**Kick-off: folding, adjustable book stand**

Our customers read heavy books at a desk or kitchen table: cookery, music, textbooks. They want both hands free and their heads up. Shops file this product with lap desks, but ours will stand on a firm table. It holds an open book at a slope that the reader can change, and folds flat for the shelf.

**Volume and cost.** We plan 2,000 a year. It must cost no more than €15 to make and pack, with any tooling paid off in the first year.

**Books.** Up to 3 kg, 240 to 300 mm tall, pages up to 210 mm wide, up to 50 mm thick. The stand must not tip at any setting, even with the book open at its first page and nearly all its weight on one side.

**Slope.** At least four settings between 50° and 75° to the table, changed by hand without tools. The book's weight must not be able to shift the setting.

**Size and mass.** Folded, it goes into our stock carton, 370 × 280 × 75 mm inside. Mass below 0.9 kg, since people carry it from room to room.

**Handling.** Whatever folds must stay folded when the stand is picked up, yet move with less than 10 N at its free end. People will also force it the wrong way: any moving part must survive 100 N at its free end against its end stop.

**Environment.** Heated homes, 35 to 65% relative humidity, all year round. It must not split or seize.

Materials, processes and suppliers are open. Please come back with a layout, the numbers behind it, and a plain list of what still needs testing.

The designer's answer:

**What the book asks of the stand**

A 3 kg book weighs 30 N. Three cases matter. The tallest book at the flattest setting loads the support behind the board most. A short, thick book at the steepest setting comes nearest to tipping forward. A book open at page one has its centre 105 mm to one side; with 0.7 kg of stand under it, the common centre is 105 × 3 / 3.7 = 85 mm off the middle.

The 100 N of a careless hand is far more than any book puts into the moving parts, so it sizes the joints.

**A triangle that the book's weight closes**

A friction hinge is the simplest adjuster. At 56° the centre of a book 300 mm tall and 50 mm thick lies 75 mm behind the front contact, and the rear feet stand 159 mm behind it. They carry 30 × 75 / 159 = 14 N, which at 128 mm from the hinge is 1.8 Nm. Holding that takes clamp knobs, and their grip changes as wood shrinks.

A strut dropping into a notched base board holds by shape. But a 330 × 240 mm base, even in 6 mm plywood, weighs about 330 g and takes the stand to about 1 kg.

I choose two light frames hinged on the board's back. The lower one, the foot, swings out with its notches upward and stands on its tips. The upper one, the prop, drops its end bar into a pair of notches. The load pushes the bar against each notch's steep flank and the foot carries the thrust back in tension, so the table needs no grip to hold the setting.

**Folding into 75 mm**

The ledge takes 35 mm, the board 12 and the hinge rails 21: 68 mm. Frames folded one over the other would add 20 mm and miss the carton. So they lie in the rails' height: the foot, 82 mm wide, between rails 83 mm apart; the prop outside them, 132 mm wide, folded toward the top edge.

This has a price. The folded foot ends 156 mm above the board's back bottom edge, and the prop's middle bar begins at 162 mm. The foot can't grow much, so flatter settings are lost.

**Five notches and a hooked bar**

The hinges are 107 mm apart. Notches sit 55 to 115 mm from the foot's pivot at 15 mm pitch, and give 70, 67, 63, 60 and 56° to the table. One more at 40 mm would need the prop at about 152°, and its middle bar meets the rails at 149°. One more outward would run into the slot for the foot's end bar.

Each notch is about 6.6 mm deep, with a 60° flank toward the free end and a gentle one behind, over which the bar lifts out. A plain bar would land on the next tooth more than 2 mm before its edge reached the root of the outer notch. Two coves, 4 mm deep, take the teeth and leave a lip that hooks in.

**A toe under the board**

With a square bottom edge, the rails' rounded ends would reach about 1 mm below the board at 56° and the stand would rest on them. The board therefore runs on 9 mm at 45° to a blunt toe. It touches the table across the full 330 mm at every setting, and the rails stay at least 1 mm clear.

At 56° the support is 165 − 124 × 75 / 159 = 106 mm wide to each side under the book, against the 85 mm needed. At 70° a book 240 mm tall and 50 mm thick has its centre 145 cos 70° − 28 sin 70° = 23 mm behind the toe.

**Poplar plywood for the board, pine for the ledge, one thickness of birch plywood for the rest**

A moulded stand might need €20,000 of tools, or €10 apiece in the first year. Wood needs no moulds. The board is poplar plywood, 330 × 249 × 12 mm. Edge-glued pine weighs about as much but could split at the foot's open stop; birch plywood would add about 190 g and use up the mass allowance. It is routed from both faces, so the toe, rounded edges, countersinks and blind holes need only stock cutters.

The ledge is a sawn pine strip, 322 × 12 × 35 mm. Its grain runs with the board's face grain, so it can be glued all along, over three beech dowels.

Rails, arms and crossbars are all laser-cut from 8 mm birch plywood. The laser cuts square slots for square tabs in one pass; a router may cost less, but would leave round corners to clear. Cut edges stay black. Each rail is two layers, glued and nailed, which gives 16 mm for pins and screws without buying a second thickness of birch. Pin holes are drilled, because a laser-cut hole is no fit.

**Pivots without heads**

The folded foot passes the prop's pins with 1 mm at each side, so no bolt head or nut fits there. I use coiled spring pins, ISO 8751, 5 × 24 mm. They spring out in 5.0 mm holes: fast in the rail, turning stiffly in the arm. Each frame's own weight turns it with only about 30 Nmm (0.4 N at 70 mm), so this friction keeps it folded.

**Rails across the grain**

The rails cross the board's face grain. Over their 148 mm, edge-glued pine would move about 0.9 mm (0.24% per point of moisture, 2.5 points either way); the crossed plies cut that to about 0.1 mm. Two 3.5 × 30 screws hold each rail, 70 mm apart. Their 4 mm holes give 0.25 mm around each screw, which is ample.

The foot's open stop decides where they go. Swung right out, the foot bears on the board's back bottom edge, 18 mm from its pivot. A hand's 100 N at 128 mm presses there with 100 × 128 / 18 = 711 N, and the pins pull the rails off the board with 611 N. The lower screws therefore sit 8 mm from the foot's pins. By levers about the upper screws, each takes 611 / 2 × 78 / 70 = 340 N. A pine board would bend and bring the rail's bearing point closer, for nearer 390 N. Plywood is stiffer that way, so I expect a force between the two, still to be tested.

**Assembly**

1. Glue and nail the rail layers in pairs.
2. Glue the crossbars into the foot's arms, and into the prop's.
3. Pin a rail to each side of the foot, then set the prop over the rails and pin it. A press ram stops each pin flush.
4. Glue dowels and ledge to the board's face.
5. Lay the easel on the back and screw it on from the face.

**Check against the brief**

- *Cost, €15:* not costed. No moulds, one thickness of birch plywood, one pin size and stock hardware serve it. Laser cutting may not be the cheapest way.
- *Carton, 370 × 280 × 75 mm:* met, 330 × 249 × 68 mm.
- *Below 0.9 kg:* met, about 0.7 kg.
- *3 kg book without tipping:* met by the sums above, on a firm table. The foot is only 82 mm wide, so a lap or cushion won't do.
- *Four settings between 50 and 75°:* met, five from 56 to 70°. The range is narrow and steep, with nothing flat enough for writing.
- *Setting held under the book:* held by shape; to be tested against knocks. I estimate that opening the foot by 1.3° frees the bar in the outer notch, and by 3.8° in the inner one.
- *Stays folded, moves below 10 N:* missed with a tight pin, otherwise to be tested. I estimate 6 to 8 N, but a tight pin could reach 11 N. The arms' pin holes must be drilled wider than 5.0 mm; a trial has to show by how much.
- *100 N against the stops:* to be tested. At the foot's open stop I estimate about 3 MPa across the grain at the lower screws, which is about pine's limit. Pine would have no reserve, so the board is poplar plywood, which bears several times that stress both ways.
- *35 to 65% humidity:* to be tested over a heating season.
- *Both hands free:* missed in part. The stand carries the book, but nothing holds its pages, so a stiff book may need a hand to keep it open. The ledge needs two page holders that reach over up to 50 mm of pages and fold in front of the board, within the ledge's 35 mm. Their shape and pivots still have to be worked out, to bear 100 N like any moving part.

**Still tight pins and loose pages**

The model that follows has neither the wider pin holes nor the page holders. Both hold up its release, and the costing must include them. Its parts list enters the poplar plywood board as pine, only for the weight; pine must not be bought for it.

design.py (build123d, millimetres) builds the pieces and their assembly, and ends with product, the parts list, where each made piece names the folder of its shop programs. Its other words: bodies: what moves as one, the first standing still; joins: how the copies of a body hold; joints: a tree, each at 0 in the pose drawn; after: joints that move first; holds_by: the pair that keeps a setting, or hand, or load; stops: copies that meet at the end of a range; order: each copy with the way it comes from, and how far; show: about six seconds of the product at work; prop: only held or worked on; carries: the load of its use; yearly: how many are made in a year; spec: the ratings, loads, sizes and flows of such a product.

FILE: design.py
from math import asin, atan2, degrees, hypot

from build123d import *


# Board: poplar plywood, face grain along its width. "Bottom" is the edge with the ledge.
BOARD_W, BOARD_H, BOARD_T = 330, 240, 12
CORNER_R = 12
EDGE_R = 3  # the other edges of the wood are broken by sanding
# The bottom edge runs out at 45 degrees to a blunt toe, which stands on the table ahead of the book's weight
TOE = BOARD_T - EDGE_R

# Ledge and its blind dowels
LEDGE_H = 35
LEDGE_T = 12
LEDGE_INSET = 4
LEDGE_L = BOARD_W - 2 * LEDGE_INSET
LEDGE_AT = LEDGE_INSET + LEDGE_T / 2
DOWEL_D, DOWEL_L, DOWEL_CHAMFER = 6, 20, 0.5
DOWEL_XS = (-135, 0, 135)
DOWEL_HOLE, DOWEL_IN_BOARD = 6.1, 8
GLUE_ROOM = 0.5  # under the dowels

# Easel: birch plywood
PLY = 8  # set to each batch as measured: slots, shoulders and screw holes follow it
ARM_W = 20
TAB_W, TAB_CHAMFER = 8, 0.5
FIT = 0.15  # play of the glued tabs
SIDE_GAP = 0.5  # between a rail and an arm

# Pivots: ISO 8751 light coiled spring pins. They spring out against rail and arm, so a frame stays where it is put.
PIN_D, PIN_L, PIN_CHAMFER = 5, 24, 0.3
PIN_GRIP, PIN_BORE = 0.06, 4  # 0.3 over its hole when free: the wood gives this much, the coil the rest

# Rails: two layers each; places are measured from the rail's bottom end
RAIL_L, RAIL_H = 148, 21
RAIL_INSET = 8  # far enough up for the board's toe, not the rails' ends, to stand on the table
PIVOT_H = RAIL_H / 2
FOOT_PIVOT, PROP_PIVOT = 10, 117
NAIL_AT = (24, 133)
NAIL_D, NAIL_L, NAIL_HEAD_D, NAIL_HEAD_H = 1.2, 15, 2, 0.3
NAIL_PROUD = 0.05  # heads are driven down, clear of the swinging arms
NAIL_PILOT = 1  # lines the layers up
# Two countersunk screws hold each rail from the face; their holes leave room for the little that the plywood moves
SCREW_AT = (18, 88)  # the lower one close to the foot's pin, so that its open stop can't split the board
SCREW_D, SCREW_L, SCREW_HEAD_D = 3.5, 30, 7
SCREW_HOLE, SCREW_SINK_D = 4, 7.4
SCREW_PILOT, SCREW_PILOT_L, PILOT_POINT = 2.5, 16, 0.75  # in the middle of the rail, half in each layer
SCREW_SUNK = (SCREW_SINK_D - SCREW_HEAD_D) / 2

# Foot, the notched frame; places are measured from its pivot
FOOT_L, FOOT_W = 128, 82
FOOT_BARS = (11, FOOT_L)
FOOT_BAR_W = 16
NOTCHES, NOTCH_PITCH, FIRST_NOTCH = 5, 15, 55
NOTCH_DEPTH, STEEP_RUN, NOTCH_R = 7, 4, 1

# Prop; places are measured from its pivot
PROP_L = 102
STIFFENER_AT, CATCH_AT = 41, 97
# A cove over each notched arm takes the tooth, so that the catch bar's lip goes down to the notch's root
COVE_R, COVE_DEPTH, COVE_L, COVE_Y = 5, 4, 12, 2.5

# Across the board, from its middle
FOOT_X = (FOOT_W - PLY) / 2
RAIL_X = FOOT_W / 2 + SIDE_GAP + PLY
PROP_X = RAIL_X + PLY + SIDE_GAP + PLY / 2
SCREWS = [(x, -RAIL_INSET - at) for x in (-RAIL_X, RAIL_X) for at in SCREW_AT]

FOOT_OPEN = 112
FOOT_STOP = 181.6  # swung right out, against the board's bottom edge
HEEL = (STIFFENER_AT - PLY / 2, ARM_W / 2)
PROP_OPEN = 180 - degrees(atan2(HEEL[1], HEEL[0]) + asin((RAIL_H - PIVOT_H) / hypot(*HEEL)))
# In use, the catch bar is seated in one of the notches.
# Standing on its toe and the foot's tips, the board then has 56, 60, 63, 67 or 70 degrees to the table.
SEATS = ((56.4, 108), (65.5, 127))
TILT = degrees(atan2(LEDGE_H, BOARD_H - LEDGE_INSET - LEDGE_T))

ON_BASE = (Align.CENTER, Align.CENTER, Align.MIN)
HANGING = (Align.CENTER, Align.CENTER, Align.MAX)


def make_board():
    """Origin: the middle of the bottom edge, on the back."""
    with BuildPart() as board:
        with BuildSketch() as outline:
            with Locations((0, TOE)):
                Rectangle(BOARD_W, BOARD_H + TOE, align=(Align.CENTER, Align.MAX))
            fillet(outline.vertices().group_by(Axis.Y)[0], CORNER_R)
        extrude(amount=-BOARD_T)
        rims = board.edges().filter_by(Plane.XY)
        fillet(rims - rims.group_by(Axis.Y)[-1].sort_by(Axis.Z)[-1:], EDGE_R)
        with BuildSketch(Plane.YZ):
            Polygon((0, 0), (TOE, -TOE), (TOE, 0), align=None)
        extrude(amount=BOARD_W / 2, both=True, mode=Mode.SUBTRACT)
        with Locations(*[Pos(x, y, -BOARD_T) * Rot(180, 0, 0) for x, y in SCREWS]):
            CounterSinkHole(SCREW_HOLE / 2, SCREW_SINK_D / 2, counter_sink_angle=90)
        with Locations(*[(x, -LEDGE_AT, -BOARD_T) for x in DOWEL_XS]):
            Cylinder(DOWEL_HOLE / 2, DOWEL_IN_BOARD + GLUE_ROOM, align=ON_BASE, mode=Mode.SUBTRACT)
    return board.part


def make_ledge():
    """Origin: the middle of the glued face."""
    with BuildPart() as ledge:
        with BuildSketch(Plane.YZ) as section:
            Rectangle(LEDGE_T, LEDGE_H, align=(Align.CENTER, Align.MAX))
            fillet(section.vertices().group_by(Axis.Y)[0], EDGE_R)
        extrude(amount=LEDGE_L / 2, both=True)
        with Locations(*[(x, 0) for x in DOWEL_XS]):
            Hole(DOWEL_HOLE / 2, DOWEL_L - DOWEL_IN_BOARD + GLUE_ROOM)
    return ledge.part


def rail_layer(seam):
    """Origin: the bottom end of the edge that lies on the board. The glued face lies at z = seam."""
    with BuildPart() as layer:
        with BuildSketch() as outline:
            Rectangle(RAIL_L, RAIL_H, align=Align.MIN)
            fillet(outline.vertices().group_by(Axis.Y)[-1], ARM_W / 2)
        extrude(amount=PLY / 2, both=True)
        with Locations((FOOT_PIVOT, PIVOT_H), (PROP_PIVOT, PIVOT_H)):
            Hole(PIN_D / 2)
        with Locations(*[(at, PIVOT_H) for at in NAIL_AT]):
            Hole(NAIL_PILOT / 2)
        with Locations(*[Pos(at, SCREW_PILOT_L, seam) * Rot(-90, 0, 0) for at in SCREW_AT]):
            Cylinder(SCREW_PILOT / 2, SCREW_PILOT_L, align=HANGING, mode=Mode.SUBTRACT)
            Cone(SCREW_PILOT / 2, 0, PILOT_POINT, align=ON_BASE, mode=Mode.SUBTRACT)
    return layer.part


def make_rail_layer():
    return rail_layer(-PLY / 2)


def make_mating_layer():
    """The rail layer's mirror image: the two differ only in the side of their screw pilots."""
    return rail_layer(PLY / 2)


def arm(length, bars):
    """A round-ended link with its eye at the origin and a slot for each crossbar."""
    with BuildPart() as link:
        with BuildSketch():
            with Locations((length / 2, 0)):
                SlotCenterToCenter(length, ARM_W)
            with Locations(*[(at, 0) for at in bars]):
                Rectangle(PLY + FIT, TAB_W + FIT, mode=Mode.SUBTRACT)
        extrude(amount=PLY / 2, both=True)
        Hole(PIN_D / 2)
    return link.part


def make_notched_arm():
    """Each notch has its steep flank toward the free end."""
    edge = -ARM_W / 2
    with BuildPart() as notched:
        add(arm(FOOT_L, FOOT_BARS))
        with BuildSketch():
            with Locations(*[(FIRST_NOTCH + i * NOTCH_PITCH, edge) for i in range(NOTCHES)]):
                Polygon((STEEP_RUN - NOTCH_PITCH, 0), (STEEP_RUN, 0), (0, NOTCH_DEPTH), align=None)
        extrude(amount=PLY / 2, both=True, mode=Mode.SUBTRACT)
        corners = notched.edges().filter_by(Axis.Z).filter_by_position(Axis.Y, edge, edge + NOTCH_DEPTH)
        fillet(corners.filter_by_position(Axis.X, FIRST_NOTCH - NOTCH_PITCH, FOOT_BARS[1] - PLY), NOTCH_R)
    return notched.part


def make_prop_arm():
    return arm(PROP_L, (STIFFENER_AT, CATCH_AT))


def crossbar(arm_x, width):
    """A strip with a tab at each end, for arms at arm_x on both sides of the middle."""
    with BuildPart() as bar:
        with BuildSketch() as outline:
            Rectangle(2 * arm_x - PLY, width)
            Rectangle(2 * arm_x + PLY, TAB_W)
            ends = outline.vertices().group_by(Axis.X)
            chamfer(ends[0] + ends[-1], TAB_CHAMFER)
        extrude(amount=PLY / 2, both=True)
    return bar.part


def make_short_crossbar():
    return crossbar(FOOT_X, FOOT_BAR_W)


def make_long_crossbar():
    return crossbar(PROP_X, ARM_W)


def make_catch_bar():
    """A long crossbar with two coves in the face that looks away from the pivots."""
    with BuildPart() as bar:
        add(make_long_crossbar())
        for x in (-FOOT_X, FOOT_X):
            centre = (x, COVE_Y, PLY / 2 - COVE_DEPTH + COVE_R)
            with BuildSketch(Plane(centre)):
                SlotCenterToCenter(COVE_L, 2 * COVE_R)
                split(bisect_by=Plane.XZ)
            revolve(axis=Axis(centre, (1, 0, 0)), mode=Mode.SUBTRACT)
    return bar.part


def make_pivot_pin():
    with BuildPart() as pin:
        Cylinder((PIN_D + PIN_GRIP) / 2, PIN_L, align=HANGING)
        chamfer(pin.edges().filter_by(GeomType.CIRCLE), PIN_CHAMFER)
        Hole(PIN_BORE / 2)
    return pin.part


def make_screw():
    head_h = (SCREW_HEAD_D - SCREW_D) / 2
    with BuildPart() as screw:
        with BuildSketch(Plane.XZ):
            Polygon((0, 0), (0, -SCREW_L), (SCREW_D / 2, SCREW_D - SCREW_L), (SCREW_D / 2, -head_h), (SCREW_HEAD_D / 2, 0), align=None)
        revolve(axis=Axis.Z)
    return screw.part


def make_dowel():
    with BuildPart() as dowel:
        Cylinder(DOWEL_D / 2, DOWEL_L, align=HANGING)
        chamfer(dowel.edges().filter_by(GeomType.CIRCLE), DOWEL_CHAMFER)
    return dowel.part


def make_nail():
    with BuildPart() as nail:
        Cylinder(NAIL_D / 2, NAIL_L, align=HANGING)
        Cylinder(NAIL_HEAD_D / 2, NAIL_HEAD_H, align=HANGING)
    return nail.part


# Places. RAILS, FOOT and PROP have x along the pieces and z across the board, to the left.
BOARD = Pos(0, 0, EDGE_R) * Rot(TILT, 0, 0) * Pos(0, BOARD_H - EDGE_R, BOARD_T - EDGE_R)
RAILS = BOARD * Location(Plane((0, -RAIL_INSET, 0), x_dir=(0, -1, 0), z_dir=(-1, 0, 0)))
FOOT = RAILS * Pos(FOOT_PIVOT, PIVOT_H) * Rot(0, 0, FOOT_OPEN)
PROP = RAILS * Pos(PROP_PIVOT, PIVOT_H) * Rot(0, 0, PROP_OPEN)
SIDES = (1, -1)  # left, right
BOTH_WAYS = (Rot(0, 0, 0), Rot(180, 0, 0))

if __name__ == "__main__":
    layer, mate, notched_arm, prop_arm = make_rail_layer(), make_mating_layer(), make_notched_arm(), make_prop_arm()
    short_bar, pin, screw, dowel, nail = make_short_crossbar(), make_pivot_pin(), make_screw(), make_dowel(), make_nail()
    assembly = Compound(children=[
        BOARD * make_board(),  # Board-1
        BOARD * Pos(0, -LEDGE_AT, -BOARD_T) * make_ledge(),  # Ledge-1
        *[BOARD * Pos(x, -LEDGE_AT, DOWEL_IN_BOARD - BOARD_T) * dowel for x in DOWEL_XS],  # Dowel
        *[RAILS * Pos(0, 0, s * RAIL_X + PLY / 2) * layer for s in SIDES],  # Rail layer
        *[RAILS * Pos(0, 0, s * RAIL_X - PLY / 2) * mate for s in SIDES],  # Mating layer
        *[RAILS * Pos(at, PIVOT_H, s * RAIL_X + PLY + NAIL_PROUD) * nail for s in SIDES for at in NAIL_AT],  # Nail
        *[FOOT * Pos(0, 0, s * FOOT_X) * notched_arm for s in SIDES],  # Notched arm
        *[FOOT * Pos(at, 0) * Rot(0, 90, 0) * short_bar for at in FOOT_BARS],  # Short crossbar
        *[PROP * Pos(0, 0, s * PROP_X) * prop_arm for s in SIDES],  # Prop arm
        PROP * Pos(STIFFENER_AT, 0) * Rot(0, 90, 0) * make_long_crossbar(),  # Long crossbar-1
        PROP * Pos(CATCH_AT, 0) * Rot(0, 90, 0) * make_catch_bar(),  # Catch bar-1
        *[FOOT * way * Pos(0, 0, RAIL_X + PLY) * pin for way in BOTH_WAYS],  # Pivot pin
        *[PROP * way * Pos(0, 0, PROP_X + PLY / 2) * pin for way in BOTH_WAYS],  # Pivot pin
        *[BOARD * Pos(x, y, SCREW_SUNK - BOARD_T) * Rot(180, 0, 0) * screw for x, y in SCREWS],  # Screw
    ])

LEFT, RIGHT = [-1, 0, 0], [1, 0, 0]
OFF_BACK, OFF_FACE = list(BOARD.z_axis.direction), list(-BOARD.z_axis.direction)
DOWN_BOARD = list(BOARD.y_axis.direction)
DOWN_PROP = list(-PROP.x_axis.direction)
BOOK_N = 30  # a 3 kg book
HAND_N = 100  # a frame forced against its stop


def copies(name, *numbers):
    return [f"{name}-{n}" for n in numbers]


FOOT_RUNGS, PROP_RUNGS = copies("Short crossbar", 1, 2), ["Long crossbar-1", "Catch bar-1"]


def rail_steps(n):
    return [{"put": copies("Mating layer", n)},
            {"put": copies("Rail layer", n), "from": LEFT, "travel": 20},
            {"put": copies("Nail", 2 * n - 1, 2 * n), "from": LEFT, "travel": 20}]


def frame_steps(arms, bars):
    return [{"put": copies(arms, 2)},
            {"put": bars, "from": LEFT, "travel": 20},
            {"put": copies(arms, 1), "from": LEFT, "travel": 20}]


def swing(joint, angle, seconds):
    drawn = {"foot": FOOT_OPEN, "prop": PROP_OPEN}[joint]
    return {"move": {joint: angle - drawn}, "seconds": seconds}


def set_to(foot, prop):
    """Ease the foot, lift the catch bar's lip over the tooth and let the notch take the load."""
    return [swing("foot", foot + 3, 0.6), swing("prop", prop, 0.5), swing("foot", foot, 0.6)]


product = {
    "name": "Folding wooden book stand",
    "yearly": 2000,
    "pieces": {
        # The board is poplar plywood, entered as pine for its weight: "plywood" here is birch, a third heavier
        "Board": {"folder": "board", "material": "pine", "finish": "acacia"},
        "Ledge": {"folder": "ledge", "material": "pine", "finish": "acacia"},
        "Rail layer": {"folder": "rail_layer", "material": "plywood", "finish": "walnut"},
        "Mating layer": {"folder": "mating_layer", "material": "plywood", "finish": "walnut"},
        "Notched arm": {"folder": "notched_arm", "material": "plywood", "finish": "walnut"},
        "Short crossbar": {"folder": "short_crossbar", "material": "plywood", "finish": "walnut"},
        "Prop arm": {"folder": "prop_arm", "material": "plywood", "finish": "walnut"},
        "Long crossbar": {"folder": "long_crossbar", "material": "plywood", "finish": "walnut"},
        "Catch bar": {"folder": "catch_bar", "material": "plywood", "finish": "walnut"},
        "Pivot pin": {"bought": f"coiled spring pin ISO 8751 {PIN_D} x {PIN_L}", "material": "spring steel",
                      "finish": "blackened steel", "grams": 1.6},
        "Screw": {"bought": f"WOOD {SCREW_D}x{SCREW_L}"},
        "Dowel": {"bought": f"beech dowel {DOWEL_D} x {DOWEL_L}", "material": "beech", "finish": "beech", "grams": 0.4},
        "Nail": {"bought": f"wire nail {NAIL_D} x {NAIL_L}", "material": "steel", "finish": "blackened steel", "grams": 0.15},
    },
    "bodies": {
        "board": ["Board-1"],
        "foot": copies("Notched arm", 1, 2) + FOOT_RUNGS,
        "prop": copies("Prop arm", 1, 2) + PROP_RUNGS,
    },
    "joins": [
        ["Ledge-1", "Board-1", "glue"],
        *[[peg, wood, "glue"] for peg in copies("Dowel", 1, 2, 3) for wood in ("Board-1", "Ledge-1")],
        *[[f"Rail layer-{n}", f"Mating layer-{n}", "glue"] for n in (1, 2)],
        # The nails are driven into pilot holes
        *[[peg, f"{ply}-{n}", "press"] for n in (1, 2) for ply in ("Rail layer", "Mating layer")
          for peg in copies("Pivot pin", n, n + 2) + copies("Nail", 2 * n - 1, 2 * n)],
        *[[bar, side, "glue"] for bar in FOOT_RUNGS for side in copies("Notched arm", 1, 2)],
        *[[bar, side, "glue"] for bar in PROP_RUNGS for side in copies("Prop arm", 1, 2)],
    ],
    # The spring pins hold the unloaded frames; in use the catch bar, hooked in a pair of notches, holds both joints
    "joints": [
        {"name": "foot", "type": "hinge", "on": "board", "moves": "foot", "at": list(FOOT.position), "axis": LEFT,
         "range": [-FOOT_OPEN, FOOT_STOP - FOOT_OPEN], "after": {"prop": -PROP_OPEN}, "holds_by": ["Pivot pin-1", "Notched arm-1"]},
        {"name": "prop", "type": "hinge", "on": "board", "moves": "prop", "at": list(PROP.position), "axis": LEFT,
         "range": [-PROP_OPEN, 0], "holds_by": ["Pivot pin-3", "Prop arm-1"]},
    ],
    "stops": [
        {"joint": "foot", "at": -FOOT_OPEN, "between": ["Notched arm-1", "Board-1"]},
        {"joint": "foot", "at": FOOT_STOP - FOOT_OPEN, "between": ["Notched arm-1", "Board-1"]},
        {"joint": "prop", "at": -PROP_OPEN, "between": ["Prop arm-1", "Board-1"]},
        {"joint": "prop", "at": 0, "between": ["Long crossbar-1", "Rail layer-1"]},
    ],
    "order": [
        {"group": "left rail", "steps": rail_steps(1)},
        {"group": "right rail", "steps": rail_steps(2)},
        {"group": "foot", "steps": frame_steps("Notched arm", FOOT_RUNGS)},
        {"group": "prop", "steps": frame_steps("Prop arm", PROP_RUNGS)},
        # The easel is pinned on the bench, under a press whose ram stops each pin flush
        {"group": "easel", "steps": [
            {"put": ["@foot"]},
            {"put": ["@left rail"], "from": LEFT, "travel": 20},
            {"put": ["Pivot pin-1"], "from": LEFT, "travel": 30},
            {"put": ["@right rail"], "from": RIGHT, "travel": 20},
            {"put": ["Pivot pin-2"], "from": RIGHT, "travel": 30},
            {"put": ["@prop"], "from": OFF_BACK, "travel": 40},
            {"put": ["Pivot pin-3"], "from": LEFT, "travel": 30},
            {"put": ["Pivot pin-4"], "from": RIGHT, "travel": 30}]},
        {"put": ["Board-1"]},
        {"put": copies("Dowel", 1, 2, 3), "from": OFF_FACE, "travel": 20},
        {"put": ["Ledge-1"], "from": OFF_FACE, "travel": 20},
        {"put": ["@easel"], "from": OFF_BACK, "travel": 30},
        {"put": copies("Screw", 1, 2, 3, 4), "from": OFF_FACE, "travel": 35},
    ],
    "show": [swing("prop", 95, 0.7), *set_to(*SEATS[0]), *set_to(*SEATS[1]),
             swing("foot", 75, 0.3), swing("prop", 0, 1), swing("foot", 0, 0.8)],
    "carries": [{"on": ["Board-1"], "newtons": BOOK_N}],
    "spec": {"size": [BOARD_W, None, None], "grams": 700,
             "loads": [{"on": "Ledge-1", "newtons": BOOK_N, "way": DOWN_BOARD},
                       {"on": "Catch bar-1", "newtons": BOOK_N, "way": DOWN_PROP},
                       {"joint": "foot", "newtons": HAND_N}, {"joint": "prop", "newtons": HAND_N}]},
}
